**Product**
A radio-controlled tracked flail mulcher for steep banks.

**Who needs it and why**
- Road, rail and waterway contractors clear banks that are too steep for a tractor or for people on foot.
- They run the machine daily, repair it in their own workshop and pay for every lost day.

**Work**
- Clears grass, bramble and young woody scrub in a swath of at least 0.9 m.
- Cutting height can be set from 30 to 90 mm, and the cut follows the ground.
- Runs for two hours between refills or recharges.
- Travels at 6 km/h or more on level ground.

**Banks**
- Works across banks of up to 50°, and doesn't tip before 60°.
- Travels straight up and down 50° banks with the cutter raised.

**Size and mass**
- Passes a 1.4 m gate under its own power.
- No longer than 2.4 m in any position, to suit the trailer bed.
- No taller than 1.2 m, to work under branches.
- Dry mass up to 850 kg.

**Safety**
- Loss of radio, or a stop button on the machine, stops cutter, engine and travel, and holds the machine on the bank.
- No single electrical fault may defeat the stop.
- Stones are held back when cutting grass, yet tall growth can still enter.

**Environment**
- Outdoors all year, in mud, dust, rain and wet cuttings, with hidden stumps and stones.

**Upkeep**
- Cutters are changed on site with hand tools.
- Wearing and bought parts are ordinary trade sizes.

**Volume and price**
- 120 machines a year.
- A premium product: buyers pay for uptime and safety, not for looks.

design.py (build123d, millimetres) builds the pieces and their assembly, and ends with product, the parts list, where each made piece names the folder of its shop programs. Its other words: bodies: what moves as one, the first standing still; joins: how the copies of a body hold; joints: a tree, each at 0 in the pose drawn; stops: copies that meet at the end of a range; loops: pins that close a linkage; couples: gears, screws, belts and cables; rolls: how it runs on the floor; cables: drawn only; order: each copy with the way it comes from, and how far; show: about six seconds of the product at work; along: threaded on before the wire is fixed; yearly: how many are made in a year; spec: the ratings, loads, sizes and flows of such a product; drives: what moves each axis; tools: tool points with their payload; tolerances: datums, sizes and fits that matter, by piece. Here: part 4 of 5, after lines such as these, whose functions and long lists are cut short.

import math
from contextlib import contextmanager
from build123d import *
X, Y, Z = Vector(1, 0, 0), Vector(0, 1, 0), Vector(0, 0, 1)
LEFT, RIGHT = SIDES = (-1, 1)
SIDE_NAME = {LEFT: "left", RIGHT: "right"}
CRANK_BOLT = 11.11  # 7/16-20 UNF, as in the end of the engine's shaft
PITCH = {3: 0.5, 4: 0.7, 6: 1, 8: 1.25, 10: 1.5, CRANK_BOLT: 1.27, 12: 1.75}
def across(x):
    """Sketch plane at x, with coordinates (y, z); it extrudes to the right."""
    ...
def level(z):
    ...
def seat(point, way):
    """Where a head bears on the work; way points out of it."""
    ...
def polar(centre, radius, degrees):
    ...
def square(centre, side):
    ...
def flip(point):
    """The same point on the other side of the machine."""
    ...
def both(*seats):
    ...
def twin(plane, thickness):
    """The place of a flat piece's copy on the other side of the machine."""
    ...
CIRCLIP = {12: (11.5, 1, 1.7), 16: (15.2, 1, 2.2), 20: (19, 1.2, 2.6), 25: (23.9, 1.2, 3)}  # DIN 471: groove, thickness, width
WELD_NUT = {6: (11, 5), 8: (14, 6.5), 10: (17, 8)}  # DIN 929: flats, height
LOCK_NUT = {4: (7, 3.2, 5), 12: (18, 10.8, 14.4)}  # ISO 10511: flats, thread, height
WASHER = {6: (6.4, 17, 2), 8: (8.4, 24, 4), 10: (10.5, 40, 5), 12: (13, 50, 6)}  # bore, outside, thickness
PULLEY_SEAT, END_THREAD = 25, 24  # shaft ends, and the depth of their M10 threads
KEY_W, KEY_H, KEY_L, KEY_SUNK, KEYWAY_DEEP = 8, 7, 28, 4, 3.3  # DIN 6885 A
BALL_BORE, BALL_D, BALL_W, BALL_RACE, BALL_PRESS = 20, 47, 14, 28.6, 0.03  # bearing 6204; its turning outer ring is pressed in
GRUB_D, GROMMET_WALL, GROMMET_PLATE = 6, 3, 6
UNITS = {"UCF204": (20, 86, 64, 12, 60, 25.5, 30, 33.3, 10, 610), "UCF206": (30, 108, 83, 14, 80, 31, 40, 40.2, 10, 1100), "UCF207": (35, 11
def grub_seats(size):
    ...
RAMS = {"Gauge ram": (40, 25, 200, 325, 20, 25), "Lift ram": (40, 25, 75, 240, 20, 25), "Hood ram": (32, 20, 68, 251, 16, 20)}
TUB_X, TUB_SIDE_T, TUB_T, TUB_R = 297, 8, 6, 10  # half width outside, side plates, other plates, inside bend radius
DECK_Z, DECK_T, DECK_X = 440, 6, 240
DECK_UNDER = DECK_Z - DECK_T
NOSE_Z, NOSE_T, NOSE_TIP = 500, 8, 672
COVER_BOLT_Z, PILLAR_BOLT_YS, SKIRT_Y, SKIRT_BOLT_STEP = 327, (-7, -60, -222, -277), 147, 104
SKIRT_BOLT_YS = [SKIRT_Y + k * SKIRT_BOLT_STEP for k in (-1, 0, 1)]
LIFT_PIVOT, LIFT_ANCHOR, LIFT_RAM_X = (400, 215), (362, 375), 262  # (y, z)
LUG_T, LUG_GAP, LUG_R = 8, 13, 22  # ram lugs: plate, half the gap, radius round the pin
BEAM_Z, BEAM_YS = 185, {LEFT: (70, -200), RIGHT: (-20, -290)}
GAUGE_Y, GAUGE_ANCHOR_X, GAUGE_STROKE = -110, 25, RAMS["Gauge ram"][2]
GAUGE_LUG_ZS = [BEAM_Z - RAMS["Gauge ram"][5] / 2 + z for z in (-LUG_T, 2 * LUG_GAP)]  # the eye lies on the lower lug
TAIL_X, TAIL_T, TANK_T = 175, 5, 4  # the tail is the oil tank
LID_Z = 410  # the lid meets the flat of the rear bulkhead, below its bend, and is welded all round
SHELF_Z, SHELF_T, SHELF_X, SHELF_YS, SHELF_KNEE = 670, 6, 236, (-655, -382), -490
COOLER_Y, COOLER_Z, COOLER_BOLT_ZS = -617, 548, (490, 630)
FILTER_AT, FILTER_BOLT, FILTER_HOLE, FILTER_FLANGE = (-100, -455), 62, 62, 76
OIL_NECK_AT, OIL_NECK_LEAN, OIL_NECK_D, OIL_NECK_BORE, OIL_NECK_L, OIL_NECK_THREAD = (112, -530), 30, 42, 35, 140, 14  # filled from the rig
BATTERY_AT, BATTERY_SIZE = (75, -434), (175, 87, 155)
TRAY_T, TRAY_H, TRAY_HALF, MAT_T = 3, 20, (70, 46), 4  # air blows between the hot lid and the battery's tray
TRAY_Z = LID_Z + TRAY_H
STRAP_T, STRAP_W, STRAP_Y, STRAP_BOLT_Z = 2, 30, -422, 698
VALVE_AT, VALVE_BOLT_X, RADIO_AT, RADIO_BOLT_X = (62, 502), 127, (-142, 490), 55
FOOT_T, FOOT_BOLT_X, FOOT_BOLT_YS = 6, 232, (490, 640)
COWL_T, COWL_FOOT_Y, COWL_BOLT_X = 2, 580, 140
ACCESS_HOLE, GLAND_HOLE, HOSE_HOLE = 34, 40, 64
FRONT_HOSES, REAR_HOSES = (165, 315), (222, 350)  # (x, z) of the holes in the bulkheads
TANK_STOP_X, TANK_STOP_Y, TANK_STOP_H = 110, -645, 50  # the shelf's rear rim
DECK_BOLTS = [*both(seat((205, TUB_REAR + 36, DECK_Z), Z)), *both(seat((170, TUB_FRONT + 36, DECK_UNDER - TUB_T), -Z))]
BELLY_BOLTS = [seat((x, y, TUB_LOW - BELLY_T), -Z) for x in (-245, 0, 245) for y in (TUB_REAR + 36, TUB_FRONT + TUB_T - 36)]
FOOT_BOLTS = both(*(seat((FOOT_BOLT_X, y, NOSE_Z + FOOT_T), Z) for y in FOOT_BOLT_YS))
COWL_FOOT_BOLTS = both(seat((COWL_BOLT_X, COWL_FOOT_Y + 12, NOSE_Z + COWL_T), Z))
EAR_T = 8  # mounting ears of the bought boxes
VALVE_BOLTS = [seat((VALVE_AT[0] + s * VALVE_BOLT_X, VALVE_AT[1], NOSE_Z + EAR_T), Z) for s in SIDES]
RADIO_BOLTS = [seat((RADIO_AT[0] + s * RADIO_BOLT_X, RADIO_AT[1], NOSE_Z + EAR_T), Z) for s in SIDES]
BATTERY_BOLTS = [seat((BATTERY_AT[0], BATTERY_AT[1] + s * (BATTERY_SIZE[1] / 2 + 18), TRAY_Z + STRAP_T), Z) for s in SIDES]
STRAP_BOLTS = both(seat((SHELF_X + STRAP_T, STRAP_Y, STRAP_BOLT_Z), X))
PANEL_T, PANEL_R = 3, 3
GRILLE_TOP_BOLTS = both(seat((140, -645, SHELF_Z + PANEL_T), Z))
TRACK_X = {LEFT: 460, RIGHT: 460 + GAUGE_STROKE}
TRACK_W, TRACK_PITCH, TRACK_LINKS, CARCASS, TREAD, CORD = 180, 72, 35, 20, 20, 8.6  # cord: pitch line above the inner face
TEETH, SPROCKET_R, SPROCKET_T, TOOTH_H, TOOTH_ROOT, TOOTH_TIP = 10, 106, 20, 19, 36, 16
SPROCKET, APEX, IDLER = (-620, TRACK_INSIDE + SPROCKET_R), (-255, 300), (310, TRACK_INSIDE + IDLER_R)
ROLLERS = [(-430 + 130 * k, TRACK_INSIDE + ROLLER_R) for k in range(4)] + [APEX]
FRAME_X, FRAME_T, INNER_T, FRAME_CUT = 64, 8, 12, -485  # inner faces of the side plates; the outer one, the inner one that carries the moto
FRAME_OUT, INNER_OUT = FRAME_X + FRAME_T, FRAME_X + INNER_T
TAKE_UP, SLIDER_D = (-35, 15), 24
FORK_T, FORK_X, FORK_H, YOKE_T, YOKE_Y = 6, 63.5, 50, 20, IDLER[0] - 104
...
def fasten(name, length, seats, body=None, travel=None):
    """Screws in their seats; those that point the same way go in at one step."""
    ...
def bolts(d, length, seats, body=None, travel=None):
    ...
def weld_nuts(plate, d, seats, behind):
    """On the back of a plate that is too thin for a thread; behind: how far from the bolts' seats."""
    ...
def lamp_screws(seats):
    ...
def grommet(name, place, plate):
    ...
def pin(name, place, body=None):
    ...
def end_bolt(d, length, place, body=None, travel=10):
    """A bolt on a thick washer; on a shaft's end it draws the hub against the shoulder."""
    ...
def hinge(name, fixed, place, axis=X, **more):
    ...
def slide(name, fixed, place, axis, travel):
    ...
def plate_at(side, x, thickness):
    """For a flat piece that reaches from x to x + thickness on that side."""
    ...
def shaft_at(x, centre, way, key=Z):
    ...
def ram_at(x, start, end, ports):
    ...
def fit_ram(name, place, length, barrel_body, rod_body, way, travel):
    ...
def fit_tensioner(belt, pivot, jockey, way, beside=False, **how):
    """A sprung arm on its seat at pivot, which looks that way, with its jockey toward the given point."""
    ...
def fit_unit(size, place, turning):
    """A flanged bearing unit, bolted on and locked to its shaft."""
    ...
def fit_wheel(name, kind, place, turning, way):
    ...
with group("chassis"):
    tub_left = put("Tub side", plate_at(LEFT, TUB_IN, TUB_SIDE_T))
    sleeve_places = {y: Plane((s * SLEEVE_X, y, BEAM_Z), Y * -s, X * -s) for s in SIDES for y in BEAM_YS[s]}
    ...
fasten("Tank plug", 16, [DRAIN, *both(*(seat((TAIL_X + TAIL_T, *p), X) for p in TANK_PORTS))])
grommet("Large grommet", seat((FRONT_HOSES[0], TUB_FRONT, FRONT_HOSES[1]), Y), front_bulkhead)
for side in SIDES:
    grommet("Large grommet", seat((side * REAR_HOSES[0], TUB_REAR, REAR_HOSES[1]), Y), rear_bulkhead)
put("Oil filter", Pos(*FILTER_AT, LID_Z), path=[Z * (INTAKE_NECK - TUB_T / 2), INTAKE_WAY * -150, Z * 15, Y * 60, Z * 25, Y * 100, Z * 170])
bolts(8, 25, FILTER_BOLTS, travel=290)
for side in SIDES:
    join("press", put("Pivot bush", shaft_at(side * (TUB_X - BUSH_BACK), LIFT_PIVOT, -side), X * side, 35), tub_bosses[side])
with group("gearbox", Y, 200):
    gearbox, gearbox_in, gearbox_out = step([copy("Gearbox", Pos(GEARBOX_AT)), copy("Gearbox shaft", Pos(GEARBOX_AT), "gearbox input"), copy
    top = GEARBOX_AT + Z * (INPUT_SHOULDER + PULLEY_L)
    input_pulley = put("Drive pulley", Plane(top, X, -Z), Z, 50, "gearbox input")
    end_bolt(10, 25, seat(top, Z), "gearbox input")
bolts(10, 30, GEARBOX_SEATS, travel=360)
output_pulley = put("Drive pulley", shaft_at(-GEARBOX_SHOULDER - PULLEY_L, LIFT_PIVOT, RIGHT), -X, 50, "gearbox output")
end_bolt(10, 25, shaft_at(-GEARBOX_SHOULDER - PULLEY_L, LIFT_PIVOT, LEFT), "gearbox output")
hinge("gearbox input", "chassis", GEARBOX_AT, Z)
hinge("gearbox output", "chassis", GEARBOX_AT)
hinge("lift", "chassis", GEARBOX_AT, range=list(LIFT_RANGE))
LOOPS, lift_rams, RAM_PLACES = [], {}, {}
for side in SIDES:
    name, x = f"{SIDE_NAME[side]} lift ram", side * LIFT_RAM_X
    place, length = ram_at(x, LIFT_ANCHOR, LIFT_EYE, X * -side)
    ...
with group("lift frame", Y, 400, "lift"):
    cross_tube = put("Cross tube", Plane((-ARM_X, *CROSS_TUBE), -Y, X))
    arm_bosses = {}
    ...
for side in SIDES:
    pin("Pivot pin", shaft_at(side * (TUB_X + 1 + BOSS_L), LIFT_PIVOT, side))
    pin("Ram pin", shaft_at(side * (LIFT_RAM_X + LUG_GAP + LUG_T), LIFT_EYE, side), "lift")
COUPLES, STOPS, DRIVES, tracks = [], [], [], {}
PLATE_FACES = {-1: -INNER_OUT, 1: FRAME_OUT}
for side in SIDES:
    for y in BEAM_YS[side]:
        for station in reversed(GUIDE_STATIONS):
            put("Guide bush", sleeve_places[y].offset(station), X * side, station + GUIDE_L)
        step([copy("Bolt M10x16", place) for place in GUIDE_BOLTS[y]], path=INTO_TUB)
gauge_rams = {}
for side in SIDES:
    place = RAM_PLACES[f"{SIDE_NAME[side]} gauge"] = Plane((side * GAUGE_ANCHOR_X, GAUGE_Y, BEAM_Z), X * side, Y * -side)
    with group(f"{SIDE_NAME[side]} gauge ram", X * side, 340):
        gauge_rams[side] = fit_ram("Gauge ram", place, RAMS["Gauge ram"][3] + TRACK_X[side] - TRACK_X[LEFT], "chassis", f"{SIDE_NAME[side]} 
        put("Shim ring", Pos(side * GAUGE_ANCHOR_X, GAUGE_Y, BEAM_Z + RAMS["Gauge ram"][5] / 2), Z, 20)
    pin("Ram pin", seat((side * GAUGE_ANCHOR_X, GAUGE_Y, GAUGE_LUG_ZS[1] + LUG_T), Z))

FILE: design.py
for side in SIDES:
    word, middle, out = SIDE_NAME[side], TRACK_X[side], X * side
    frame, sprocket_body, take_up = f"{word} gauge", f"{word} sprocket", f"{word} take-up"
    at = lambda x, centre, way=1: shaft_at(side * (middle + x), centre, side * way, -Z)
    hand = lambda point: Plane((side * (middle + point[0]), *point[1:]), out, Z)
    drawn_out = middle - TRACK_X[LEFT]
    slide(frame, "chassis", (0, GAUGE_Y, BEAM_Z), out, (-drawn_out, GAUGE_STROKE - drawn_out))
    STOPS += [{"joint": frame, "at": end, "between": gauge_rams[side]} for end in JOINTS[-1]["range"]]
    with group(f"{word} track unit", out, 740, frame):
        inner = put(f"Inner frame plate {word}", plate_at(side, middle - INNER_OUT, INNER_T))
        beams = [weld(put("Gauge beam", at(FRAME_X, (y, BEAM_Z), -1), -out, 150), inner) for y in BEAM_YS[side]]
        wall = weld(put("Tension wall", Pos(side * middle, TENSION_BASE, IDLER[1]), out, 20), inner)
        web = weld(put("Frame web", Pos(side * middle, *FRAME_WEB), out, 20), inner)
        weld(put("Outer frame plate", plate_at(side, middle + FRAME_X, FRAME_T), out, 20), wall, web, *beams)
        for z in GAUGE_LUG_ZS:
            weld(put("Gauge lug", Plane((side * (middle - INNER_OUT), GAUGE_Y, z), -out, Z), -out, 20), inner)
        foot = Plane((side * (middle + ACCUMULATOR_X), ACCUMULATOR.origin.Y, ACCUMULATOR.origin.Z), out, ACCUMULATOR.z_dir).offset(-ACCUMULATOR_FOOT - FRAME_T)
        weld(put("Accumulator bracket", foot, -out, 20), inner)

        base = Plane((side * middle, TENSION_BASE, IDLER[1]), -out, Y)
        tension_ram = step([copy("Tension ram barrel", base), copy("Tension ram rod", base, take_up)], Y, 320)
        bolts(12, 30, [seat(base.origin - Y * TENSION_WALL_T, -Y)])
        put("Hose adaptor", base.location * TENSION_INLET.location, -out, 60)
        with group(f"{word} idler fork", Y, 190, take_up):
            yoke = put("Idler yoke", Pos(side * middle, YOKE_Y, IDLER[1]))
            for way in SIDES:
                weld(put("Fork leg", Pos(side * middle, *IDLER) * plate_at(way, FORK_X - FORK_T, FORK_T), X * way, 20), yoke)
        bolts(12, 40, [seat((side * middle, YOKE_Y + YOKE_T, IDLER[1]), Y)], take_up)
        slide(take_up, frame, (side * middle, *IDLER), Y, TAKE_UP)
        JOINTS[-1]["holds_by"] = tension_ram  # 3.2 kN behind a check valve; the accumulator gives way from 9.6 kN
        STOPS += [{"joint": take_up, "at": end, "between": tension_ram} for end in TAKE_UP]
        bench.append((take_up, bench[-1][1]))
        wheels = {f"{word} idler": fit_wheel("Idler", "Idler", at(0, IDLER), f"{word} idler", Y)}
        hinge(f"{word} idler", take_up, (side * middle, *IDLER))
        for way in SIDES:
            put("Idler slider", at(way * FORK_X, IDLER, way), out * way, 15)
        bolts(12, 35, [at(way * (FORK_X + SLIDER_L), IDLER, way) for way in SIDES])
        bench.pop()
        for k, centre in enumerate(ROLLERS):
            name = f"{word} carrier roller" if centre == APEX else f"{word} road roller {k + 1}"
            wheels[name] = fit_wheel("Road roller", "Roller", at(0, centre), name, Z if centre == APEX else -Z)
            bolts(12, 30, [at(x, centre, way) for way, x in PLATE_FACES.items()])
            hinge(name, frame, (side * middle, *centre))

        with group(f"{word} twin rollers", -Z, 110):
            put("Roller axle", at(0, TWIN_ROLLERS))
            for way in SIDES:
                name, ring = f"{word} {'outer' if way > 0 else 'inner'} twin roller", at(way * BALL_SEAT_X, TWIN_ROLLERS, way)
                wheels[name] = put("Twin roller", at(0, TWIN_ROLLERS, way), ring.z_dir, 40, name)
                join("press", step([copy("Bearing inner ring", ring), copy("Bearing outer ring", ring, name)], ring.z_dir, 35)[1], wheels[name])
                put("Roller spacer", ring.offset(BALL_W), ring.z_dir, 20)
                hinge(name, frame, ring.origin)
        bolts(12, 30, [at(x, TWIN_ROLLERS, way) for way, x in PLATE_FACES.items()])

        shoulder = at(MOTOR_NOSE + 1, SPROCKET)
        motor = step([copy("Track motor", hand((0, *SPROCKET))), copy("Track motor shaft", at(MOTOR_NOSE, SPROCKET), sprocket_body)], -out, 110)
        bolts(12, 30, [at(-FRAME_X, p) for p in square(SPROCKET, MOTOR_BOLTS)])
        put("Sprocket hub", shoulder, out, 60, sprocket_body)
        end_bolt(12, 30, shoulder.offset(HUB_L), sprocket_body)
        sprocket = put("Sprocket", shoulder.offset(HUB_FACE), out, 60, sprocket_body)
        bolts(10, 30, [Plane(shoulder.location * Pos(*p, HUB_FACE + SPROCKET_T)) for p in HUB_HOLES], sprocket_body)
        hinge(sprocket_body, frame, (side * middle, *SPROCKET))
        put("Motor guard", hand((0, *SPROCKET)), -out, 180)
        bolts(10, 20, [at(MOTOR_END - GUARD_T, (SPROCKET[0] + s * GUARD_BOLT_Y, SPROCKET[1]), -1) for s in SIDES])
        accumulator = put("Accumulator", Pos(foot.origin.X, 0, 0), foot.z_dir, 30)
        bolts(8, 20, [seat(foot.from_local_coords((0, s * ACCUMULATOR_BOLT_Y)), -foot.z_dir) for s in SIDES])
        step([copy("Union nut", Pos(foot.origin.X, y, z + PIPE_SUNK - UNION_THREAD)) for _, y, z in (PIPE[0], PIPE[-1])], Z, 20)
        join("crimp", put("Charge pipe", Pos(foot.origin.X, 0, 0), Z, 30), accumulator, motor[0])  # the nuts press cutting rings onto it
        tracks[side] = put("Track", across(side * middle), in_place="wound")  # endless: it is levered over the wheels with the idler let back
    pin("Ram pin", seat((side * (middle - INNER_OUT - GAUGE_LUG_L), GAUGE_Y, GAUGE_LUG_ZS[1] + LUG_T), Z), frame)
    COUPLES += [{"follows": name, "drive": sprocket_body, "between": [wheel, sprocket], "belt": tracks[side]} for name, wheel in wheels.items()]
    DRIVES += [{"joint": sprocket_body, "by": motor, "rated": 500, "peak": 650, "speed": 970, "brake": True},  # 250 cc at 150 bar; 7 km/h
               {"joint": frame, "by": gauge_rams[side], "rated": 8000, "peak": 11000, "speed": 30, "brake": True}]

# The power pack is built on its deck and lowered into the tub.
CRANK_AT, CONTROL = Vector(*CRANK, DECK_Z), Vector(*CONTROL_AT, DECK_Z)
with group("power pack", Z, 260):
    deck = put("Engine deck", HOME)
    weld_nuts(deck, 10, DECK_BOLTS[2:], TUB_T + DECK_T)
    weld(put("Clutch stay", seat((*polar(CRANK, CLUTCH_TAB, CLUTCH_TAB_TURN), DECK_UNDER), -Z), -Z, 20), deck)
    pivots = {"Pump": polar(PUMP_JOCKEY, TENSIONER_ARM, PUMP_JOCKEY_ARM), "Cutter": polar(CUTTER_JOCKEY, TENSIONER_ARM, CUTTER_JOCKEY_ARM)}
    for belt, centre in pivots.items():
        weld(put(f"{belt} tensioner boss", seat((*centre, DECK_UNDER), -Z), -Z, 20), deck)
    for centre in DECK_HOLES:
        grommet("Grommet", seat((*centre, DECK_Z), -Z), deck)
    put("Control box", Pos(CONTROL), Z, 20)
    bolts(6, 16, CONTROL_BOLTS)
    put("Control board", Pos(CONTROL + Z * BOARD_Z), Z, 60)
    fasten("Screw M3x8", 8, [seat(CONTROL + Vector(*p, BOARD_Z + BOARD_T), Z) for p in BOARD_SCREWS])
    put("Control box lid", Pos(CONTROL + Z * CONTROL_SIZE[2]), Z, 20)
    fasten("Screw M4x12", 12, [seat(CONTROL + Vector(*p, CONTROL_SIZE[2] + LID_T), Z) for p in LID_SCREWS])
    for side in SIDES:
        place = Plane(Pos(CONTROL) * box_end(side, LOOM_PLUG_X).location)
        put("Loom plug", place, place.z_dir, 20)
        fasten("Screw M4x25", 25, [place.offset(LOOM_PLUG[2])])
    put("Tilt sensor", Pos(*TILT_AT, DECK_Z), Z, 20)
    bolts(6, 16, TILT_BOLTS)
    pump_pulleys = {}
    for side in SIDES:
        name, centre = f"{SIDE_NAME[side]} pump", Vector(*PUMP_AT[side], DECK_Z)
        step([copy("Travel pump", Pos(centre)), copy("Travel pump shaft", Pos(centre), name)], Z, 70)
        bolts(10, 20, PUMP_SEATS[side])
        hub_end = seat((*PUMP_AT[side], PULLEY_TOP - PULLEY_L), -Z)
        pump_pulleys[side] = put("Pump pulley", Plane((*PUMP_AT[side], PULLEY_TOP), X, -Z), -Z, 50, name)
        end_bolt(8, 20, hub_end, name)
        hinge(name, "chassis", centre, Z)
    SERVICE_AT = Vector(*PUMP_AT[RIGHT], DECK_Z + PUMP_H)
    put("Service pump", Pos(SERVICE_AT), Z, 20)
    bolts(8, 20, [seat(SERVICE_AT + Vector(s * SERVICE_BOLT_X, 0, EAR_T), Z) for s in SIDES])
    engine = step([*(copy(name, Pos(CRANK_AT)) for name in ("Engine", "Engine shroud", "Air cleaner", "Fuel filter")), copy("Crankshaft", Pos(CRANK_AT), "crank")], Z, 160)
    bolts(10, 25, ENGINE_SEATS)
    join("clamp", put("Pre-cleaner", Pos(*DOME_AT, DOME_ZS[0]), Z, 40), engine[2])
    engine_pulley = put("Engine pulley", Plane((*CRANK, PULLEY_TOP), X, -Z), -Z, 140, "crank")
    pump_jockey = fit_tensioner("pump", (*pivots["Pump"], DECK_UNDER - TENSIONER_BOSSES["Pump"]), (*PUMP_JOCKEY, 0), -Z, beside=True)
    pump_belt = put("Pump belt", level(PUMP_BELT_Z), in_place="wound")  # one for both pumps: if it fails the service pump stops too, and both brakes go on
    clutch = step([copy("Clutch field", Pos(*CRANK, 0) * Rot(0, 0, CLUTCH_TAB_TURN)), copy("Clutch rotor", Pos(*CRANK, 0), "crank")], -Z, 100)
    put("Washer M12", seat((*CRANK, CLUTCH_LOW), -Z), -Z, 10, "crank")
    fasten("Crank bolt", CRANK_BOLT_L, [seat((*CRANK, CLUTCH_LOW - WASHER[12][2]), -Z)], "crank")
bolts(10, 25, DECK_BOLTS)
hinge("crank", "chassis", CRANK_AT, Z)
cutter_jockey = fit_tensioner("cutter", (*pivots["Cutter"], DECK_UNDER - TENSIONER_BOSSES["Cutter"]), (*CUTTER_JOCKEY, 0), -Z,
                              turn={"at": CRANK_AT, "axis": Z, "angle": 70}, path=[Vector(-60, 62, 0), Z * -280])
cutter_belt = put("Cutter belt", level(CUTTER_BELT_Z), in_place="wound")

# The flail head.
with group("head", Y, 320, "lift"):
    housing = put("Head housing", HOME)
    weld_nuts(housing, 8, FLAP_BOLTS, CLAMP_T + FLAP_T + HOUSING_T)
    weld_nuts(housing, 6, BELT_GUARD_BOLTS, BELT_GUARD_T + HOUSING_T)
    jack_wall = weld(put("Jackshaft bracket", Pos(JACK_WALL_X - HEAD_T, 0, 0), Z - Y, 30), housing)
    jack_tube = weld(put("Jackshaft tube", shaft_at(-HEAD_X, JACK, RIGHT), Z - Y, 60), jack_wall)
    for side in SIDES:
        weld(put("Head ear", plate_at(side, EAR_X, HEAD_EAR_T), -Y, 140), housing)
        weld(put("Hood ram anchor", plate_at(side, HOOD_LUG_GAP, LUG_T), Z, 60), housing)
        for x in HINGE_XS:
            weld(put("Hinge lug", plate_at(side, x, LUG_T), Z, 40), housing)
    head_left = weld(put("Head side left", plate_at(LEFT, HEAD_X, HEAD_T), -X, 20), housing, jack_tube)
    head_right = weld(put("Head side right", plate_at(RIGHT, HEAD_X, HEAD_T), X, 20), housing)
    for centre in COVER_POSTS:
        weld(put("Cover post", shaft_at(-HEAD_OUT, centre, LEFT), -X, 20), head_left)
    put("Debris flap", HOME, -Y - Z, 20)
    put("Flap clamp", HOME, -Y - Z, 20)
    bolts(8, 25, FLAP_BOLTS)

    # Once it is welded the rotor is straightened, its journals are ground in line, and it is balanced in two planes to G16: the weights of
    # each end are turned toward each other until they cancel the unbalance, and welded there.
    with group("rotor", -Z, 330, "rotor"):
        tube = put("Rotor tube", shaft_at(-ROTOR_X, ROTOR, RIGHT))
        for side, name in zip(SIDES, ("Rotor drive stub", "Rotor stub")):
            stub = weld(put(name, shaft_at(side * ROTOR_X, ROTOR, side), X * side, 30), tube)
            for way in (Z, -Z):
                weld(put("Balance weight", shaft_at(side * (ROTOR_X + 1), ROTOR, side, way), way, 20), stub)
        stations = [shaft_at((k - (FLAILS - 1) / 2) * FLAIL_STEP, ROTOR, RIGHT, (0, *polar((0, 0), 1, angle))) for k, angle in enumerate(FLAIL_ANGLES)]
        for station in stations:
            for z in (FLAIL_GAP / 2, -FLAIL_GAP / 2 - LUG_T):
                weld(put("Flail lug", station.offset(z), station.x_dir, 30), tube)
        for k, station in enumerate(stations, 1):
            eye = Plane(station.location * Pos(FLAIL_PIN_R, 0, 0))
            with group(f"flail {k}", station.x_dir, 50):
                halves = [put("Flail", eye.location * Rot(turn, 0, 0) * Pos(FLAIL_SHANK, 0, 0) * FLAIL_BACK.location.inverse(), *way, body=f"flail {k}") for turn, way in ((0, ()), (180, (-X, 20)))]
                weld(*halves)
                put("Flail bush", eye.offset(-FLAIL_BUSH_L / 2), X, 20)
            bolts(12, 45, [eye.offset(FLAIL_GAP / 2 + LUG_T)])
            put("Lock nut M12", seat(eye.offset(-FLAIL_GAP / 2 - LUG_T).origin, -X), -X, 28)
            hinge(f"flail {k}", "rotor", eye.origin, slack=True)
    with group("ground roller", -Z, 110, "ground roller"):
        tube = put("Roller tube", shaft_at(-ROTOR_X, GROUND_ROLLER, RIGHT))
        for side in SIDES:
            weld(put("Roller stub", shaft_at(side * ROTOR_X, GROUND_ROLLER, side), X * side, 30), tube)
    for side in SIDES:
        fit_unit("UCF207", shaft_at(side * HEAD_OUT, ROTOR, side), "rotor")
        put("Roller plate", Pos(0, *GROUND_ROLLER) * plate_at(side, HEAD_OUT, ROLLER_PLATE_T), X * side, 60)
        bolts(12, 25, [shaft_at(side * (HEAD_OUT + ROLLER_PLATE_T), centre, side) for centre in ROLLER_BOLTS])
        fit_unit("UCF204", shaft_at(side * (HEAD_OUT + ROLLER_PLATE_T), GROUND_ROLLER, side), "ground roller")
        with group(f"{SIDE_NAME[side]} skid", -Z, 150):
            weld(put("Skid", Plane((side * HEAD_OUT, SKID_Y, 0), X * side, Z)), put("Slot filler", plate_at(side, HEAD_OUT - LUG_T, LUG_T), X * -side, 20))
        bolts(10, 16, [shaft_at(side * (HEAD_OUT + SKID_T), (SKID_Y + s * SKID_BOLT_STEP, SKID_BOLT_Z), side) for s in SIDES])
    put("Jackshaft", shaft_at(sum(JACK_SHOULDERS) / 2, JACK, RIGHT), -X, 560, "jackshaft")
    fit_unit("UCF206", shaft_at(-HEAD_OUT, JACK, LEFT), "jackshaft")
    fit_unit("UCF206", shaft_at(JACK_WALL_X, JACK, RIGHT), "jackshaft")
    side_jockey = fit_tensioner("side", (-HEAD_OUT, *SIDE_PIVOT), (0, *SIDE_JOCKEY), -X)
    head_pulleys = []
    for name, centre, x, way, body in (("Drive pulley", JACK, JACK_SHOULDERS[1], RIGHT, "jackshaft"), ("Drive pulley", JACK, JACK_SHOULDERS[0], LEFT, "jackshaft"), ("Rotor pulley", ROTOR, JACK_SHOULDERS[0], LEFT, "rotor")):
        shoulder = shaft_at(x, centre, way)
        put("Key", shoulder.location * Pos(PULLEY_SEAT / 2 - KEY_SUNK, 0, PULLEY_L / 2), Z, 12, body)
        head_pulleys.append(put(name, shaft_at(max(x, x + way * PULLEY_L), centre, LEFT), X * way, 50, body))
        end_bolt(10, 25, shoulder.offset(PULLEY_L), body)
    side_belt = put("Side belt", across(SIDE_BELT_X), in_place="wound")
    belt_cover = put("Belt cover", HOME, -X, 110)
    bolts(8, 16, [shaft_at(COVER_X, centre, LEFT) for centre in COVER_POSTS])
    for side, x, plate in ((LEFT, COVER_X, belt_cover), (RIGHT, HEAD_OUT, head_right)):
        join("glue", put("Warning sign", shaft_at(x, SIGN_AT[side], side, Y * side), X * side, 20), plate)

    with group("hood", HOOD.y_dir, 60, "hood"):
        hood = put("Hood", HOME)
        for side in SIDES:
            weld(put("Hood horn", plate_at(side, HOOD_LUG_GAP, LUG_T), HOOD.z_dir, 20), hood)
            for x in HINGE_XS:
                weld(put("Hood lug", plate_at(side, x - LUG_T - 1, LUG_T), HOOD.z_dir, 20), hood)
        weld_nuts(hood, 8, CURTAIN_BOLTS, CLAMP_T + FLAP_T + HOOD_T)
        put("Front curtain", LIP, LIP.z_dir, 20)
        put("Flap clamp", ONTO_LIP, LIP.z_dir, 20)
        bolts(8, 25, CURTAIN_BOLTS)
    for side in SIDES:
        for x in HINGE_XS:
            pin("Hinge pin", shaft_at(side * (x + LUG_T), HINGE, side))
    place, length = ram_at(0, HOOD_ANCHOR, HOOD_EYE, X)
    RAM_PLACES["hood ram"] = place
    hood_ram = fit_ram("Hood ram", place, length, "hood ram", "hood ram rod", Z, 60)
    pin("Hood ram pin", shaft_at(HOOD_LUG_GAP + LUG_T, HOOD_ANCHOR, RIGHT))
    pin("Hood ram pin", shaft_at(HOOD_LUG_GAP + LUG_T, HOOD_EYE, RIGHT), "hood")
for side in SIDES:
    put("Ear shim", plate_at(side, ARM_X + ARM_T, EAR_SHIM), Z, 150, "lift")
bolts(12, 25, [shaft_at(side * (EAR_X + HEAD_EAR_T), centre, side) for side in SIDES for centre in ARM_BOLTS], "lift")
arm_belt = put("Arm belt", across(ARM_BELT_X), body="lift", in_place="wound")
put("Belt guard", HOME, body="lift", path=[HOUSING_SLOPE.z_dir * 22, HOUSING_SLOPE.y_dir * 400])
bolts(6, 16, BELT_GUARD_BOLTS, "lift")
for name, centre in (("jackshaft", JACK), ("rotor", ROTOR), ("ground roller", GROUND_ROLLER)):
    hinge(name, "lift", (0, *centre))
for arm, turning, fixed, place, hub, pair in TENSIONERS:
    hinge(arm, fixed, place.origin, place.z_dir, range=[-TENSIONER_SWING, TENSIONER_SWING], holds_by=pair)
    STOPS += [{"joint": arm, "at": s * TENSIONER_SWING, "between": pair} for s in SIDES]
    hinge(turning, arm, hub.origin, place.z_dir)
hinge("hood", "lift", (0, *HINGE), range=list(HOOD_RANGE))
place = RAM_PLACES["hood ram"]
hinge("hood ram", "lift", place.origin, range=[-16, 2])
slide("hood ram rod", "hood ram", place.origin, place.x_dir, (RAMS["Hood ram"][3] - length, RAMS["Hood ram"][3] + RAMS["Hood ram"][2] - length))
LOOPS.append({"between": ["hood ram rod", "hood"], "at": [0, *HOOD_EYE], "axis": X})
COUPLES += [*({"follows": f"{SIDE_NAME[side]} pump", "drive": "crank", "between": [pump_pulleys[side], engine_pulley], "belt": pump_belt} for side in SIDES),
            {"follows": "gearbox input", "drive": "crank", "between": [input_pulley, clutch[1]], "belt": cutter_belt},  # while the clutch is on
            {"follows": "gearbox output", "drive": "gearbox input", "ratio": -1, "between": [gearbox_out, gearbox_in], "unit": True},
            {"follows": "jackshaft", "drive": "gearbox output", "between": [head_pulleys[0], output_pulley], "belt": arm_belt},
            {"follows": "rotor", "drive": "jackshaft", "between": head_pulleys[:0:-1], "belt": side_belt},
            {"follows": "pump jockey", "drive": "crank", "between": [pump_jockey, engine_pulley], "belt": pump_belt},
            {"follows": "cutter jockey", "drive": "crank", "between": [cutter_jockey, clutch[1]], "belt": cutter_belt},
            {"follows": "arm jockey", "drive": "gearbox output", "between": [arm_jockey, output_pulley], "belt": arm_belt},
            {"follows": "side jockey", "drive": "jackshaft", "between": [side_jockey, head_pulleys[1]], "belt": side_belt}]

# Oil service, battery and radio.
cooler = step([copy("Oil cooler", Pos(0, COOLER_Y, COOLER_Z)), copy("Cooler fan", seat((0, COOLER_Y + FAN_Y, COOLER_Z), Y), "fan")], -Y, 220)
cooler_seats = both(*(seat((TAIL_X + TAIL_T, COOLER_Y, z), X) for z in COOLER_BOLT_ZS))
step([copy("Cooler mount", place.offset(-TAIL_T - COOLER_MOUNT[2])) for place in cooler_seats], -Y, 110)
bolts(8, 20, cooler_seats)
hinge("fan", "chassis", (0, COOLER_Y, COOLER_Z), Y)
put("Filter element", Pos(*FILTER_AT, LID_Z + FILTER_HEAD[2]), path=[Z * 15, X * -260])
BATTERY_FOOT = Vector(*BATTERY_AT, TRAY_Z + MAT_T)
join("glue", put("Battery mat", Pos(*BATTERY_AT, TRAY_Z), path=[Z * 15, X * 300]), tray)
put("Battery", Pos(BATTERY_FOOT), path=[Z * 15, X * 300])
with group("battery strap", path=[Z * 15, X * 200]):
    join("glue", put("Battery strap", Pos(*BATTERY_AT, TRAY_Z)), put("Battery pad", Pos(BATTERY_FOOT + Z * BATTERY_SIZE[2]), -Z, 170))
bolts(8, 16, BATTERY_BOLTS, travel=270)
put("Oil cap", OIL_NECK.offset(OIL_NECK_L), OIL_NECK.z_dir, 230)
MINUS, PLUS = (BATTERY_FOOT + POSTS[s] for s in SIDES)
put("Battery switch", Pos(PLUS), Y + Z / 4, 60)
put("Washer M6", Pos(MINUS), Z, 10)
fasten("Terminal screw", 12, [seat(PLUS + Z * SWITCH_LUG_T, Z), seat(MINUS + Z * WASHER[6][2], Z)])
put("Valve block", Pos(*VALVE_AT, NOSE_Z), Z, 20)
bolts(8, 16, VALVE_BOLTS)
put("Radio receiver", Pos(*RADIO_AT, NOSE_Z), Z, 20)
bolts(6, 16, RADIO_BOLTS)

# Fuel tank and bodywork.
with group("grille", -Y, 120):
    grille = weld(put("Grille", HOME), put("Grille mesh", GRILLE.offset(-PANEL_T - MESH_T), -GRILLE.z_dir, 20))  # spot welds
    weld_nuts(grille, 6, BUMPER_TOP_BOLTS, 2 * PANEL_T)
bolts(6, 10, GRILLE_TOP_BOLTS)
for side in SIDES:
    join("glue", put("Tank pad", Pos(side * (TANK_X + TANK_PAD[0] / 2), STRAP_Y - 32, SHELF_Z + TANK_R + 1), Z, 40), shelf)
    join("glue", put("Tank pad", Plane((side * (TANK_STOP_X - 40), TANK_STOP_Y + SHELF_T + TANK_PAD[0] / 2, SHELF_Z + TANK_STOP_H - TANK_PAD[2] - 2), Y, Z), Z, 40), shelf)
tank = put("Fuel tank", HOME, Z, 60)
put("Pick-up hose", Pos(PICK_UP), in_place="threaded")  # the weight, the hose and the bent pipe are fed through the hole one after the other
join("snap", put("Fuel pick-up", Pos(PICK_UP), in_place="threaded"), tank)
join("weld", put("Filler neck", NECK.offset(NECK_L), NECK.z_dir, 20), tank)  # spin weld
put("Fuel cap", NECK.offset(NECK_L + FILLER_L), NECK.z_dir, 60)
put("Tank strap", HOME, Z, 200)
for place in STRAP_BOLTS:
    end_bolt(6, 10, place)
STOP_TOP = STOP_AT.offset(STOP_GUARD_T)

with group("arch", Z, 700):
    arch = put("Arch", HOME)
    weld_nuts(arch, 8, GUARD_BOLTS, 2 * PANEL_T)
    weld_nuts(arch, 8, CAGE_PAD_BOLTS, CAGE_PAD_T + PANEL_T)
    put("Stop guard", STOP_AT, ROOF.z_dir, 20)
    stop_button = step([copy("Stop button", STOP_TOP), copy("Stop button head", STOP_TOP, "stop button")], ROOF.z_dir, 60)
    put("Stop button nut", STOP_TOP.offset(STOP_PANEL - STOP_GUARD_T - PANEL_T), -ROOF.z_dir, 20)
    put("Stop button contacts", STOP_TOP, -ROOF.z_dir, 20)
    for place in LIGHT_BAR_PLACES:
        put("Red light bar", place, place.z_dir, 20)
    lamp_screws(LIGHT_BAR_SCREWS)
bolts(8, 16, PILLAR_BOLTS)
slide("stop button", "chassis", STOP_TOP.origin, -ROOF.z_dir, (0, STOP_TRAVEL))
JOINTS[-1]["holds_by"] = stop_button
with group("bumper", path=[Y * -60, Vector(0, -360, 40)]):
    put("Bumper", HOME)
    put("Amber light bar", AMBER_AT, AMBER_AT.z_dir, 20)
    lamp_screws(AMBER_SCREWS)
    for place in BLUE_LAMPS:
        put("Blue lamp", place, place.z_dir, 30)
        put("Panel nut", place.offset(-PANEL_T - 6), -place.z_dir, 25)
bolts(8, 12, BUMPER_SIDE_BOLTS)
bolts(6, 12, BUMPER_TOP_BOLTS)
put("Rear guard", HOME, -Y, 280)
bolts(8, 16, GUARD_BOLTS)
for side in SIDES:
    put("Side skirt", Plane((0, SKIRT_Y, 0), X * side, Z), X * side, 20)
bolts(8, 16, both(*(seat((-PILLAR_X, y, COVER_BOLT_Z), X) for y in SKIRT_BOLT_YS)))

# Exhaust.
with group("silencer", -X, 40):
    rear, front = SILENCER_YS
    axis = lambda y, way: seat((SILENCER_AT[0], y, SILENCER_AT[1]), Y * way)
    shell = put("Silencer shell", Pos(SILENCER_AT[0], rear, SILENCER_AT[1]))
    weld(put("Silencer baffle", axis(rear + 70, 1), -Y, 80), shell)
    outlet = weld(put("Silencer outlet end", axis(rear + SILENCER_RIM + SILENCER_T, -1), -Y, 20), shell)
    weld(put("Silencer end", axis(front - SILENCER_T, 1), Y, 20), shell)
    u, w = polar((0, 0), 1, TAILPIPE_TURN)
    TAILPIPE_AT = Plane(Plane(axis(rear + SILENCER_RIM, -1).origin, (u, 0, w), -Y).location * Rot(0, TAILPIPE_MITRE, 0))
    weld(put("Tailpipe", TAILPIPE_AT, -Y, 20), outlet)
    for y in PORT_YS:
        header = weld(put("Header pipe", Pos(0, y, 0), -Z, 20), shell)
        weld(put("Port flange", Plane((PORT_X, y, PORT_Z), Y, -X), X, 15), header)
    weld(put("Silencer stay", HOME, X, 20), shell)
    for place in (*SHIELD_BOLTS, *INNER_SHIELD_BOLTS):
        weld(put("Shield post", place.offset(-SHIELD_T - SHIELD_POST_L), place.z_dir, 20), shell)
    put("Heat shield", HOME, -Y, 460)
    put("Inner heat shield", HOME, -Y, 260)
    bolts(6, 10, [*SHIELD_BOLTS, *INNER_SHIELD_BOLTS])
bolts(8, 20, PORT_BOLTS)
step([copy("Bolt M8x20", place) for place in SILENCER_STAY_BOLTS], path=[X * -25, Z * -70, X * -330])

# Cage and front cowl.
with group("cage", path=[Vector(0, 40, 10), Z * 520]):
    top_bar = put("Top bar", HOME)
    weld_nuts(weld(put("Beacon tab", HOME, -Z, 20), top_bar), 8, BEACON_BOLTS, PANEL_T + CAGE_TAB_T)
    for side in SIDES:
        mirror_if = lambda place, thickness: place if side == LEFT else twin(place, thickness)
        rail = weld(put(f"Cage rail {SIDE_NAME[side]}", HOME, X * side, 30), top_bar)
        weld(put("Cage gusset", mirror_if(GUSSET, GUSSET_T), Z, 20), rail, top_bar)
        weld(put("Cage pad", mirror_if(BROW, CAGE_PAD_T), RAIL_END - RAIL_KNEE if side == LEFT else flip(RAIL_END - RAIL_KNEE), 20), rail)
        foot = weld(put("Cage foot", mirror_if(level(NOSE_Z), FOOT_T), -Z, 20), rail)
        weld(put("Cage strut", plate_at(side, -RAIL_FRONT.X - STRUT_T / 2, STRUT_T), Y + Z / 2, 30), rail, foot)
        tab = weld(put("Cowl tab", mirror_if(COWL_TAB.offset(-CAGE_TAB_T), CAGE_TAB_T), X * -side, 20), rail)
        weld_nuts(tab, 8, [s for s in COWL_BOLTS if s.origin.X * side > 0], COWL_T + CAGE_TAB_T)
    put("Beacon bracket", HOME, -Z, 30)
    bolts(8, 16, BEACON_BOLTS)
    put("Beacon", Pos(*BEACON_AT, BEACON_TAB_Z), Z, 60)
    bolts(6, 16, BEACON_SCREWS)
bolts(8, 16, FOOT_BOLTS)
bolts(8, 20, CAGE_PAD_BOLTS)
put("Front cowl", HOME, Y + Z, 200)
bolts(8, 16, COWL_BOLTS)
bolts(6, 10, COWL_FOOT_BOLTS)
put("Belly plate", HOME, -Z, 20)
bolts(8, 20, BELLY_BOLTS)

DRIVES += [{"joint": "crank", "by": [engine[0], engine[-1]], "rated": 40, "peak": 54.5, "speed": 21600},
           {"joint": "lift", "by": lift_rams[LEFT], "rated": 2500, "peak": 3400, "speed": 6, "brake": True},
           {"joint": "hood", "by": hood_ram, "rated": 80, "peak": 135, "speed": 30, "brake": True},  # pull and push at 50 bar, on the 34 mm arm of the shut hood
           {"joint": "fan", "by": cooler, "rated": 0.25, "peak": 0.5, "speed": 18000}]


# ---------------------------------------------------------------- what is made and what is bought

S235, S355, C45, ALLOY, WEAR, INOX = "mild steel S235", "structural steel S355", "steel C45", "alloy steel 42CrMo4", "wear steel 450 HB", "stainless steel 304"
DARK, GREY, YELLOW, ZINC, BLACKED, BURNT = "#23272e paint", "#85858a paint", "#f0dc3c paint", "zinc steel", "blackened steel", "#6f625c stainless steel"
MADE = {
    (S355, DARK): ["Tub side", "Belly plate", "Gauge sleeve", "Gauge anchor", "Lift anchor", "Pivot boss", "Nose plate", "Tail side", "Inner frame plate left",
        "Inner frame plate right", "Outer frame plate", "Gauge beam", "Gauge lug", "Tension wall", "Frame web", "Accumulator bracket", "Idler yoke", "Fork leg",
        "Cross tube", "Lift arm", "Jockey bracket", "Lift lug", "Rotor tube", "Rotor drive stub", "Rotor stub", "Flail lug", "Roller tube", "Roller stub", "Balance weight"],
    (S235, DARK): ["Rear bulkhead", "Front bulkhead", "Tail skin", "Oil tank lid", "Tank shelf", "Bumper stay", "Drain boss", "Motor guard", "Engine deck", "Clutch stay",
        "Pump tensioner boss", "Cutter tensioner boss", "Battery tray", "Hose hoop", "Lid boss", "Belt guard", "Tank strap", "Arch", "Stop guard", "Bumper", "Rear guard", "Side skirt", "Front cowl", "Beacon bracket"],
    ("acetal (POM)", "black plastic"): ["Guide bush"],
    (C45, BLACKED): ["Road roller", "Twin roller", "Idler", "Jackshaft"],
    (C45, ZINC): ["Roller axle", "Idler axle", "Roller spacer", "Idler spacer", "Idler slider"],
    (ALLOY, ZINC): ["Sprocket hub", "Ram pin", "Pivot pin", "Hood ram pin", "Hinge pin"],
    (WEAR, DARK): ["Sprocket", "Flail"],
    (S235, ZINC): ["Charge pipe", "Flap clamp", "Battery strap", "Ear shim"],
    (INOX, BURNT): ["Silencer shell", "Silencer baffle", "Silencer outlet end", "Silencer end", "Tailpipe", "Header pipe", "Silencer stay", "Port flange", "Shield post"],
    (INOX, INOX): ["Heat shield", "Inner heat shield"],
    (S355, GREY): ["Head housing", "Head side left", "Head side right", "Head ear", "Jackshaft bracket", "Hood ram anchor", "Hinge lug", "Skid", "Hood", "Hood horn",
        "Hood lug", "Roller plate", "Slot filler"],
    (S235, GREY): ["Jackshaft tube", "Cover post", "Belt cover", "Grille", "Grille mesh"],
    ("rubber NBR", "black rubber"): ["Debris flap", "Front curtain"],
    (ALLOY, BLACKED): ["Flail bush"],
    ("HDPE", "#45474b plastic"): ["Fuel tank"],
    (S235, YELLOW): ["Top bar", "Cage rail left", "Cage rail right", "Cage gusset", "Cage pad", "Cage foot", "Cage strut", "Cowl tab", "Beacon tab"],
    ("FR4", "green plastic"): ["Control board"],
}


def thread(d, start, way, length, male=False, pitch=None):
    return {"male": male, "d": d, "pitch": pitch or PITCH[d], "from": Vector(start), "to": Vector(start) + Vector(way) * length}


def bought(name, grams, finish="black paint", material="steel", threads=(), **more):
    return {"bought": name, "grams": grams, "finish": finish, "material": material, **({"threads": list(threads)} if threads else {}), **more}


DRIVE_R, JOCKEY_R = DRIVE_D / 2, JOCKEY_D / 2
BELT_RUNS = {"Pump belt": (1532, [(CRANK, DRIVE_R), (PUMP_AT[LEFT], DRIVE_R), (PUMP_AT[RIGHT], DRIVE_R), (PUMP_JOCKEY, JOCKEY_R)]),  # length as sold, and its wheels
             "Cutter belt": (907, [(CRANK, DRIVE_R), ((0, LIFT_PIVOT[0]), DRIVE_R), (CUTTER_JOCKEY, JOCKEY_R)]),
             "Arm belt": (1232, [(LIFT_PIVOT, DRIVE_R), (ARM_JOCKEY, JOCKEY_R), (JACK, DRIVE_R)]),
             "Side belt": (1032, [(JACK, DRIVE_R), (SIDE_JOCKEY, JOCKEY_R), (ROTOR, ROTOR_PULLEY_D / 2)])}
ENGINE = "petrol engine Honda iGXV800, V-twin 779 cc, 18.5 kW at 3600 rpm, vertical shaft, injection, electronic governor, 12 V starter and 26 A alternator"
MOTOR = "hydraulic orbital wheel motor 250 cc/rev, 500 N m at 150 bar, high-pressure shaft seal, with spring-applied disc brake 1130 N m"
PUMP = "variable axial piston pump 12 cc/rev, closed circuit, 210 bar, with charge pump and 12 V swash actuator, SAE A flange"
BEVEL_BOX = "right-angle bevel gearbox 1:1, 20 kW at 3600 rpm, 25 mm shafts"
CLUTCH = "electromagnetic clutch-brake 12 V 4 A, 200 N m, with two-groove SPA pulley 140"
COOLER = "oil cooler with reversing fan motor 12 V 80 W and finger guard"
TENSION_RAM = "hydraulic cylinder 32/22 x 50, track tensioner, 180 bar"
STOP_BUTTON = "emergency stop button 22 mm, 40 mm head, twist release, 2 NC"
BOX = "die-cast enclosure 180 x 150 x 59, IP67, with lid seal, vent and two sealed 39-way sockets"
BALL_BEARING = "deep-groove ball bearing 6204-2RS C4, 20 x 47 x 14"  # of its 0.028 of play the P6 seat takes 0.017
IDLER_PULLEY = "two-groove idler pulley SPA 90 with sealed ball bearings and stand"
TENSIONER = "rotary spring belt tensioner, 85 mm arm, 30 N m, with reversible spring and friction damper"
PICK_UP_SET = "fuel pick-up with level sender, NBR push-in grommet, limp hose and weighted strainer"
BLACK, CAST = "black plastic", "aluminium"
BOUGHT = {
    "Engine": bought(ENGINE, 40100, "#55575a paint", CAST, [*(thread(10, (*p, 0), Z, 24) for p in square((0, 0), ENGINE_BOLTS)), *(thread(8, s.origin, X, 18) for s in ENGINE_TAPS)]),
    "Engine shroud": bought(ENGINE, 3500, BLACK, "PP"), "Air cleaner": bought(ENGINE, 1600, BLACK, "PP"), "Fuel filter": bought(ENGINE, 300, ZINC),
    "Crankshaft": bought(ENGINE, 2500, "bright steel", threads=[thread(CRANK_BOLT, Z * -CRANK_L, Z, CRANK_THREAD)]),
    "Crank bolt": bought("hex flange bolt 7/16-20 UNF x 2 1/4, grade 8, thread lock", 62, ZINC, threads=[thread(CRANK_BOLT, (0, 0, 0), -Z, CRANK_BOLT_L, True)]),
    "Pre-cleaner": bought("cyclone air pre-cleaner 160, with band clamp for a 50 mm stub", 450, "#34373d plastic", "PP"),
    "Clutch field": bought(CLUTCH, 2200, ZINC), "Clutch rotor": bought(CLUTCH, 4300, ZINC),
    "Travel pump": bought(PUMP, 6500, "black paint", CAST, [*(thread(10, X * s * PUMP_BOLTS / 2, Z, 20) for s in SIDES), *(thread(8, (s * SERVICE_BOLT_X, 0, PUMP_H), -Z, 18) for s in SIDES)]),
    "Travel pump shaft": bought(PUMP, 500, "bright steel", threads=[thread(8, Z * (PULLEY_TOP - DECK_Z - PULLEY_L + 1), Z, 18)]),
    "Service pump": bought("gear pump 2.5 cc/rev, 160 bar, for the through drive of a piston pump", 1200, material=CAST),
    "Track motor": bought(MOTOR, 15500, material="cast iron", threads=[*(thread(12, (-INNER_OUT, *p), -X, 22) for p in square((0, 0), MOTOR_BOLTS)), *(thread(10, (MOTOR_END, s * GUARD_BOLT_Y, 0), X, 20) for s in SIDES),
                                                                        thread(UNION_D, (ACCUMULATOR_X, 0, PIPE[-1][2] - SPROCKET[1] + PIPE_SUNK), -Z, UNION_THREAD + 2, True, UNION_PITCH)]),
    "Union nut": bought("union nut M16 x 1.5 with cutting ring, for 10 mm pipe", 18, ZINC, threads=[thread(UNION_D, (0, 0, 0), Z, UNION_THREAD, pitch=UNION_PITCH)]),
    "Track motor shaft": bought(MOTOR, 1500, "bright steel", threads=[thread(12, Z * HUB_L, -Z, 26)]),
    "Track": bought(f"rubber track {TRACK_W} x {TRACK_PITCH} x {TRACK_LINKS}, steel cords and forged links", 27000, "#2c2d30 rubber", "rubber"),
    "Accumulator": bought("hydraulic piston accumulator 0.2 l, 210 bar, precharged to 120, with check valve and foot", 2200, "#5b5754 paint",
                          threads=[*(thread(8, ACCUMULATOR.from_local_coords((-ACCUMULATOR_X, s * ACCUMULATOR_BOLT_Y, -ACCUMULATOR_FOOT)), ACCUMULATOR.z_dir, 14) for s in SIDES),
                                   thread(UNION_D, Vector(PIPE[0]) + Z * PIPE_SUNK, -Z, UNION_THREAD + 2, True, UNION_PITCH)]),
    "Tension ram barrel": bought(TENSION_RAM, 800, threads=[thread(12, (0, 0, 0), Z, 19), thread(12, TENSION_INLET.origin, -X, ADAPTOR_THREAD + 2, pitch=1.5)]),
    "Hose adaptor": bought("long straight hose adaptor M12 x 1.5, with seal", 95, ZINC, threads=[thread(12, (0, 0, 0), -Z, ADAPTOR_THREAD, True, 1.5)]),
    "Tension ram rod": bought(TENSION_RAM, 270, "chrome", threads=[thread(12, Z * (YOKE_Y - TENSION_BASE), -Z, 24)]),
    "Gearbox": bought(BEVEL_BOX, 6000, material="cast iron"),
    "Gearbox shaft": bought(BEVEL_BOX, 650, "bright steel", threads=[thread(10, Z * (INPUT_SHOULDER + PULLEY_L - 1), -Z, 22)]),
    "Gearbox output shaft": bought(BEVEL_BOX, 1050, "bright steel", threads=[thread(10, Z * (GEARBOX_SHOULDER + PULLEY_L - 1), -Z, 22)]),
    "Tensioner base": bought(TENSIONER, 520, material=CAST), "Tensioner arm": bought(TENSIONER, 280, ZINC),
    "Jockey hub": bought(IDLER_PULLEY, 85, ZINC, threads=[thread(12, (0, 0, 0), Z, 24)]), "Jockey wheel": bought(IDLER_PULLEY, 950, ZINC),
    "Oil cooler": bought(COOLER, 4500, material=CAST, threads=[thread(8, (s * COOLER_SIZE[0] / 2, 0, z - COOLER_Z), X * -s, 16) for s in SIDES for z in COOLER_BOLT_ZS]),
    "Cooler fan": bought(COOLER, 250, BLACK, "PA6"),
    "Cooler mount": bought("rubber washer 9 x 24 x 5", 2, "black rubber", "rubber NBR"),
    "Oil filter": bought("tank-top suction and return filter head 60 l/min, with temperature sensor and 45 degree intake pipe", 1500, material=CAST, threads=[thread(FILTER_THREAD[0], Z * FILTER_HEAD[2], Z, FILTER_THREAD[2], True, FILTER_THREAD[1])]),
    "Filter element": bought("spin-on oil filter element 93 x 140, 10 micron, 1-12 UNF", 650, threads=[thread(FILTER_THREAD[0], (0, 0, 0), Z, FILTER_THREAD[2] + 2, pitch=FILTER_THREAD[1])]),
    "Oil filler neck": bought("weld-on filler neck M42 x 2, 30 degrees", 460, DARK, threads=[thread(OIL_NECK_D, Z * OIL_NECK_L, -Z, OIL_NECK_THREAD, True, 2)]),
    "Oil cap": bought("oil filler cap M42 x 2 with dipstick, NBR seal and 0.35 bar breather valve", 70, BLACK, "PA6", [thread(OIL_NECK_D, (0, 0, 0), -Z, OIL_NECK_THREAD - 2, pitch=2)]),
    "Valve block": bought("hydraulic valve block, 160 bar: lift section with float valve, two gauge sections, hood section at 50 bar, brake section at 40 bar, flow regulators (lift 1.5, gauge 2.3, hood 1.6 l/min), pilot check valves, ten 12 V 1.2 A coils", 10000, ZINC),
    "Battery": bought("lithium iron phosphate starter battery 12 V 20 Ah, with protection board and thermistor", 3200, BLACK, "ABS", [thread(6, top, -Z, 12) for top in POSTS.values()]),
    "Battery switch": bought("terminal-mount battery isolator 12 V 200 A, with a 30 A fused outlet", 180, "red plastic", "PA6"),
    "Radio receiver": bought("industrial radio receiver 2.4 GHz, 12 V, CAN, two-channel stop relay, with aerial", 500, "grey plastic", "PA6"),
    "Tilt sensor": bought("two-axis tilt sensor 12 V, CAN, IP67", 120, BLACK, "PA6"),
    "Control box": bought(BOX, 750, "black paint", CAST, [*(thread(4, (*p, CONTROL_SIZE[2]), -Z, 14) for p in LID_SCREWS), *(thread(3, (*p, BOARD_Z), -Z, 9) for p in BOARD_SCREWS),
                                                          *(thread(4, box_end(s, LOOM_PLUG_X).origin, X * -s, 7) for s in SIDES)]),
    "Loom plug": bought("sealed 39-way plug, mixed contacts to 40 A, IP67, with jack screw", 70, BLACK, "PA6"),
    "Control box lid": bought(BOX, 280, material=CAST),
    "Fuel cap": bought("vented fuel cap with roll-over valve for a 64 mm neck, NBR seal", 110, BLACK, "PA6", [thread(NECK_D, (0, 0, 0), -Z, NECK_THREAD, pitch=NECK_PITCH)]),
    "Fuel pick-up": bought(PICK_UP_SET, 90, "black rubber", "rubber NBR"), "Pick-up hose": bought(PICK_UP_SET, 85, "black rubber", "rubber NBR"),
    "Filler neck": bought("spin-weld filler neck 64 x 4", 35, BLACK, "HDPE", [thread(NECK_D, Z * FILLER_L, -Z, NECK_THREAD + 2, True, NECK_PITCH)]),
    "Tank pad": bought("self-adhesive foam strip 25 x 6", 1, "black rubber", "foam EPDM"),
    "Terminal screw": bought("battery terminal screw M6 x 12, stainless, with serrated flange", 6, INOX, threads=[thread(6, (0, 0, 0), -Z, 12, True)]),
    "Battery pad": bought("self-adhesive foam strip 30 x 4", 2, "black rubber", "foam EPDM"),
    "Battery mat": bought("self-adhesive heat-insulating mat, 4 mm", 25, "black rubber", "rubber EPDM"),
    "Stop button": bought(STOP_BUTTON, 14, "yellow plastic", "PA6", [thread(STOP_D, Z * -0.5, -Z, 12.5, True, 1.5)]), "Stop button head": bought(STOP_BUTTON, 14, "red plastic", "PA6"),
    "Stop button nut": bought(STOP_BUTTON, 4, "grey plastic", "PA6", [thread(STOP_D, Z * -STOP_PANEL, -Z, STOP_NUT_H, pitch=1.5)]), "Stop button contacts": bought(STOP_BUTTON, 28, "grey plastic", "PA6"),
    "Panel nut": bought("lamp nut M22 x 1.5", 4, BLACK, "PA6", [thread(BLUE_THREAD, (0, 0, 0), Z, 6, pitch=1.5)]),
    "Red light bar": bought("LED light bar 12 V 3 W, red", 80, "#e01818 plastic", "PC"), "Amber light bar": bought("LED light bar 12 V 3 W, amber", 80, "#e08a14 plastic", "PC"),
    "Blue lamp": bought("LED signal lamp 22 mm, 12 V 0.3 W, blue", 20, "#5ac8f0 plastic", "PC", [thread(BLUE_THREAD, (0, 0, 0), -Z, 24, True, 1.5)]),
    "Beacon": bought("LED flashing beacon 12 V 6 W, low profile", 300, "#e4e6ee plastic", "PC", [thread(6, (s * BEACON_BOLT_X, 0, 0), Z, 14) for s in SIDES]),
    "Tank plug": bought("hexagon plug M10 x 16 with bonded seal", 26, ZINC, threads=[thread(10, (0, 0, 0), -Z, 16, True)]),
    "Grommet": bought(f"grommet for a {GLAND_HOLE} mm hole in 6 mm plate", 6, "black rubber", "rubber EPDM"),
    "Large grommet": bought(f"grommet for a {HOSE_HOLE} mm hole in 6 mm plate", 9, "black rubber", "rubber EPDM"),
    "Pivot bush": bought("wrapped composite bush 25 x 28 x 25", 23, "bronze", "bronze"),
    "Bearing inner ring": bought(BALL_BEARING, 35, "bright steel"), "Bearing outer ring": bought(BALL_BEARING, 75, "bright steel"),
    "Grub screw": {"bought": "ISO4026 M6x6"},
    "Shim ring": bought("shim washer 20 x 28 x 0.5, hardened", 1.2, "bright steel"),
    "Key": bought("parallel key DIN 6885 A 8 x 7 x 28", 11, "bright steel"),
    "Warning sign": bought("self-adhesive warning sign 120 x 80 x 1, thrown stones, with the distance to keep", 26, YELLOW, "aluminium"),
}
for name, (bore, rod_d, stroke, closed, pin_d, _) in RAMS.items():
    sold_as = f"short-build hydraulic cylinder {bore}/{rod_d} x {stroke}, {closed} between {pin_d} mm pins, side ports, 180 bar" + ", with end switch" * (name == "Hood ram")
    BOUGHT[f"{name} barrel"], BOUGHT[f"{name} rod"] = bought(sold_as, round(0.17 * bore * closed)), bought(sold_as, round(0.007 * rod_d ** 2 * closed), "chrome")
for size, (bore, _, spacing, *_, grams) in UNITS.items():
    sold_as = f"square flange ball bearing unit for a {bore} mm shaft, lip seals and flingers, bolts {spacing} apart"
    BOUGHT[f"{size} housing"] = bought(sold_as, round(0.86 * grams), material="cast iron")
    BOUGHT[f"{size} inner ring"] = bought(sold_as, round(0.14 * grams), "bright steel", threads=[thread(GRUB_D, s.origin, -s.z_dir, 6) for s in grub_seats(size)])
for name, (d, bore, _, _) in PULLEYS.items():
    BOUGHT[name] = bought(f"V-belt pulley SPA {d}, 2 grooves, keyed bore {bore}", round(0.11 * d * d), BLACKED, "cast iron")
for name, (length, _) in BELT_RUNS.items():
    BOUGHT[name] = bought(f"banded cogged V-belt 2 x XPA {length}", round(0.28 * length), "black rubber", "rubber")
for d in LOCK_NUT:
    BOUGHT[f"Lock nut M{d}"] = {"bought": f"ISO10511 M{d}"}
for d, (flats, height) in WELD_NUT.items():
    BOUGHT[f"Weld nut M{d}"] = bought(f"weld nut DIN 929 M{d}", round(0.0046 * flats ** 2 * height), DARK, threads=[thread(d, (0, 0, 0), Z, height)])
for d, (bore, outside, thickness) in WASHER.items():
    BOUGHT[f"Washer M{d}"] = bought(f"thick washer {bore} x {outside} x {thickness}", round(0.006 * outside ** 2 * thickness), ZINC)
for d, (_, thickness, _) in CIRCLIP.items():
    BOUGHT[f"Circlip {d}"] = bought(f"shaft circlip DIN 471 {d} x {thickness}", round(0.003 * d * d, 1), BLACKED, "spring steel", flexible=True)
for name in PLACES:
    kind, _, size = name.partition(" M")
    if kind == "Screw":
        BOUGHT[name] = {"bought": f"ISO7045 M{size}"}
    elif kind == "Bolt":
        d, length = map(int, size.split("x"))
        BOUGHT[name] = bought(f"hex flange bolt M{d} x {length}, class 10.9, zinc flake, thread lock, DIN 6921", round(0.0062 * d * d * (length + 3 * d)), ZINC, threads=[thread(d, (0, 0, 0), -Z, length, True)])

PIECES = {name: {"folder": name.lower().replace(" ", "_"), "material": material, "finish": finish} for (material, finish), names in MADE.items() for name in names} | BOUGHT

# ---------------------------------------------------------------- hoses and wires
# Oil: each travel pump and its track motor make a closed circuit (12 cc at 3600 rpm, 43 l/min, 150 bar, two DN12 hoses). The service pump gives
# 9 l/min at 160 bar to the valve block, which feeds the lift, hood and gauge rams and releases both brakes at 40 bar; the brake line also charges each
# track tensioner through a check valve. The valves' return and the travel pumps' case oil run through the cooler and the filter into the tank,
# from which the service pump and both charge pumps draw, each through DN12 (1.2 m/s at most). The tank holds 18 l, and is filled with 14.
# A regulator in each ram's section sets its speed, and passes the rest of the oil to the return. The case hoses are DN10.
# The travel hoses, compact ones in spiral guards, are equally long on both sides. Each lies in a U of R85 or more beside the deck, which rolls back as its
# track runs out, and slides through a grommet and a hoop; they are tied nowhere.
#
# Rails:
#   battery 12 V 20 Ah, charged by the engine's 26 A alternator: through the isolator to the starter, 150 A, on 25 mm2, and
#       through its 30 A fuse, on 6 mm2, to the control board, where a 25 A fuse feeds the branches, and each has a fuse of its own
#   FAN, 10 A fuse:  fan motor, 6.7 A, on two relays that reverse it; it blows to the rear, so that the battery stands in cool air
#   on resettable fuses of 0.5 to 2.6 A:  beacon with both red bars, amber bar and blue lamps, each on a MOSFET;  radio receiver and tilt sensor;
#       engine control unit, each with the CAN bus;  the stop loop
#   SAFE, 15 A fuse, 11 A at most (the service pump feeds one section at a time), through two stop relays in series. The coil of the first is fed through
#       one contact of the stop button and one of the receiver, that of the second is earthed through their other two; the controller reads both loops
#       and both relays, and won't start unless they agree:  clutch, 4 A, and ten valve coils, 1.2 A each, each on a MOSFET with a diode;
#       both swash actuators, 1 A, with the CAN bus, and the engine's run line, on a resettable fuse.
#       Without SAFE the engine stops, the pumps centre, the clutch brakes the rotor and the springs set the track brakes
#   +5V, 0.1 A, from a regulator:  controller, CAN transceiver, and the inputs for fuel level, oil temperature and the hood's end switch
#
# The other hoses and the wires are tied to the plates and to each other along the way; the ties, eyes and hose nuts are not drawn.

CABLES = []
HOSE, WIRE, RED_WIRE = "black rubber", "black plastic", "red plastic"

def lay(d, finish, *route):
    """A hose or wire through corners, which are rounded as widely as there is room. A body's name among them holds for the corners after it."""
    body, corners = "chassis", []
    for item in route:
        if isinstance(item, str):
            body = item
        else:
            corners.append((body, Vector(item)))
    legs = [b - a for (_, a), (_, b) in zip(corners, corners[1:])]
    leans = [0, *(math.tan(math.radians(a.get_angle(b) / 2)) for a, b in zip(legs, legs[1:])), 0]
    radii = [min(8 * d, 100, 0.96 * leg.length / max(a + b, 1e-6)) for leg, a, b in zip(legs, leans, leans[1:])]
    points = [[*corners[0], legs[0].normalized()]]
    for k, (body, corner) in enumerate(corners[1:-1]):
        back = min(radii[k:k + 2]) * leans[k + 1]
        points += [[body, corner + leg.normalized() * way * back, leg.normalized()] for leg, way in zip(legs[k:k + 2], SIDES) if back > 0.5 or way > 0]
    CABLES.append({"d": d, "finish": finish, "through": [*points, [*corners[-1], legs[-1].normalized()]]})


def leave(place, port, reach):
    """A port's mouth, and the first corner beyond it."""
    mouth = Plane((place.location if isinstance(place, Plane) else Pos(place)) * port.location)
    return [mouth.origin, mouth.offset(reach).origin]


def enter(place, port, reach):
    return leave(place, port, reach)[::-1]


def from_valve(column, row, z):
    return leave(Vector(*VALVE_AT, NOSE_Z), VALVE_PORTS[column][row], NOSE_Z - 14 - z)


def into_tub(dx, dz, y):
    """Through the large grommet, and on to y."""
    return [(FRONT_HOSES[0] + dx, at, FRONT_HOSES[1] + dz) for at in (365, y)]


def through_rear(side, dx, dz, *ys):
    """In line with a grommet of the rear bulkhead."""
    return [(side * (REAR_HOSES[0] + dx), y, REAR_HOSES[1] + dz) for y in ys]


def from_box(side, lead, reach, dy=0, dz=0):
    """From the back of a loom plug."""
    x, y, z = CONTROL + Vector(side * (LOOM_PLUG_X + LOOM_PLUG[2]), BOX_LEADS[lead] + dy, BOX_LEAD_Z + dz)
    return [(x, y, z), (x + side * reach, y, z)]


HOSE_LANE, HOSE_LOOP_YS, ELBOW_R = 268, {LEFT: -8, RIGHT: -80}, 32  # the plane of the travel hoses' loops, and how far forward they reach
FILTER_PLACE, COOLER_PLACE = Vector(*FILTER_AT, LID_Z), Vector(0, COOLER_Y, COOLER_Z)
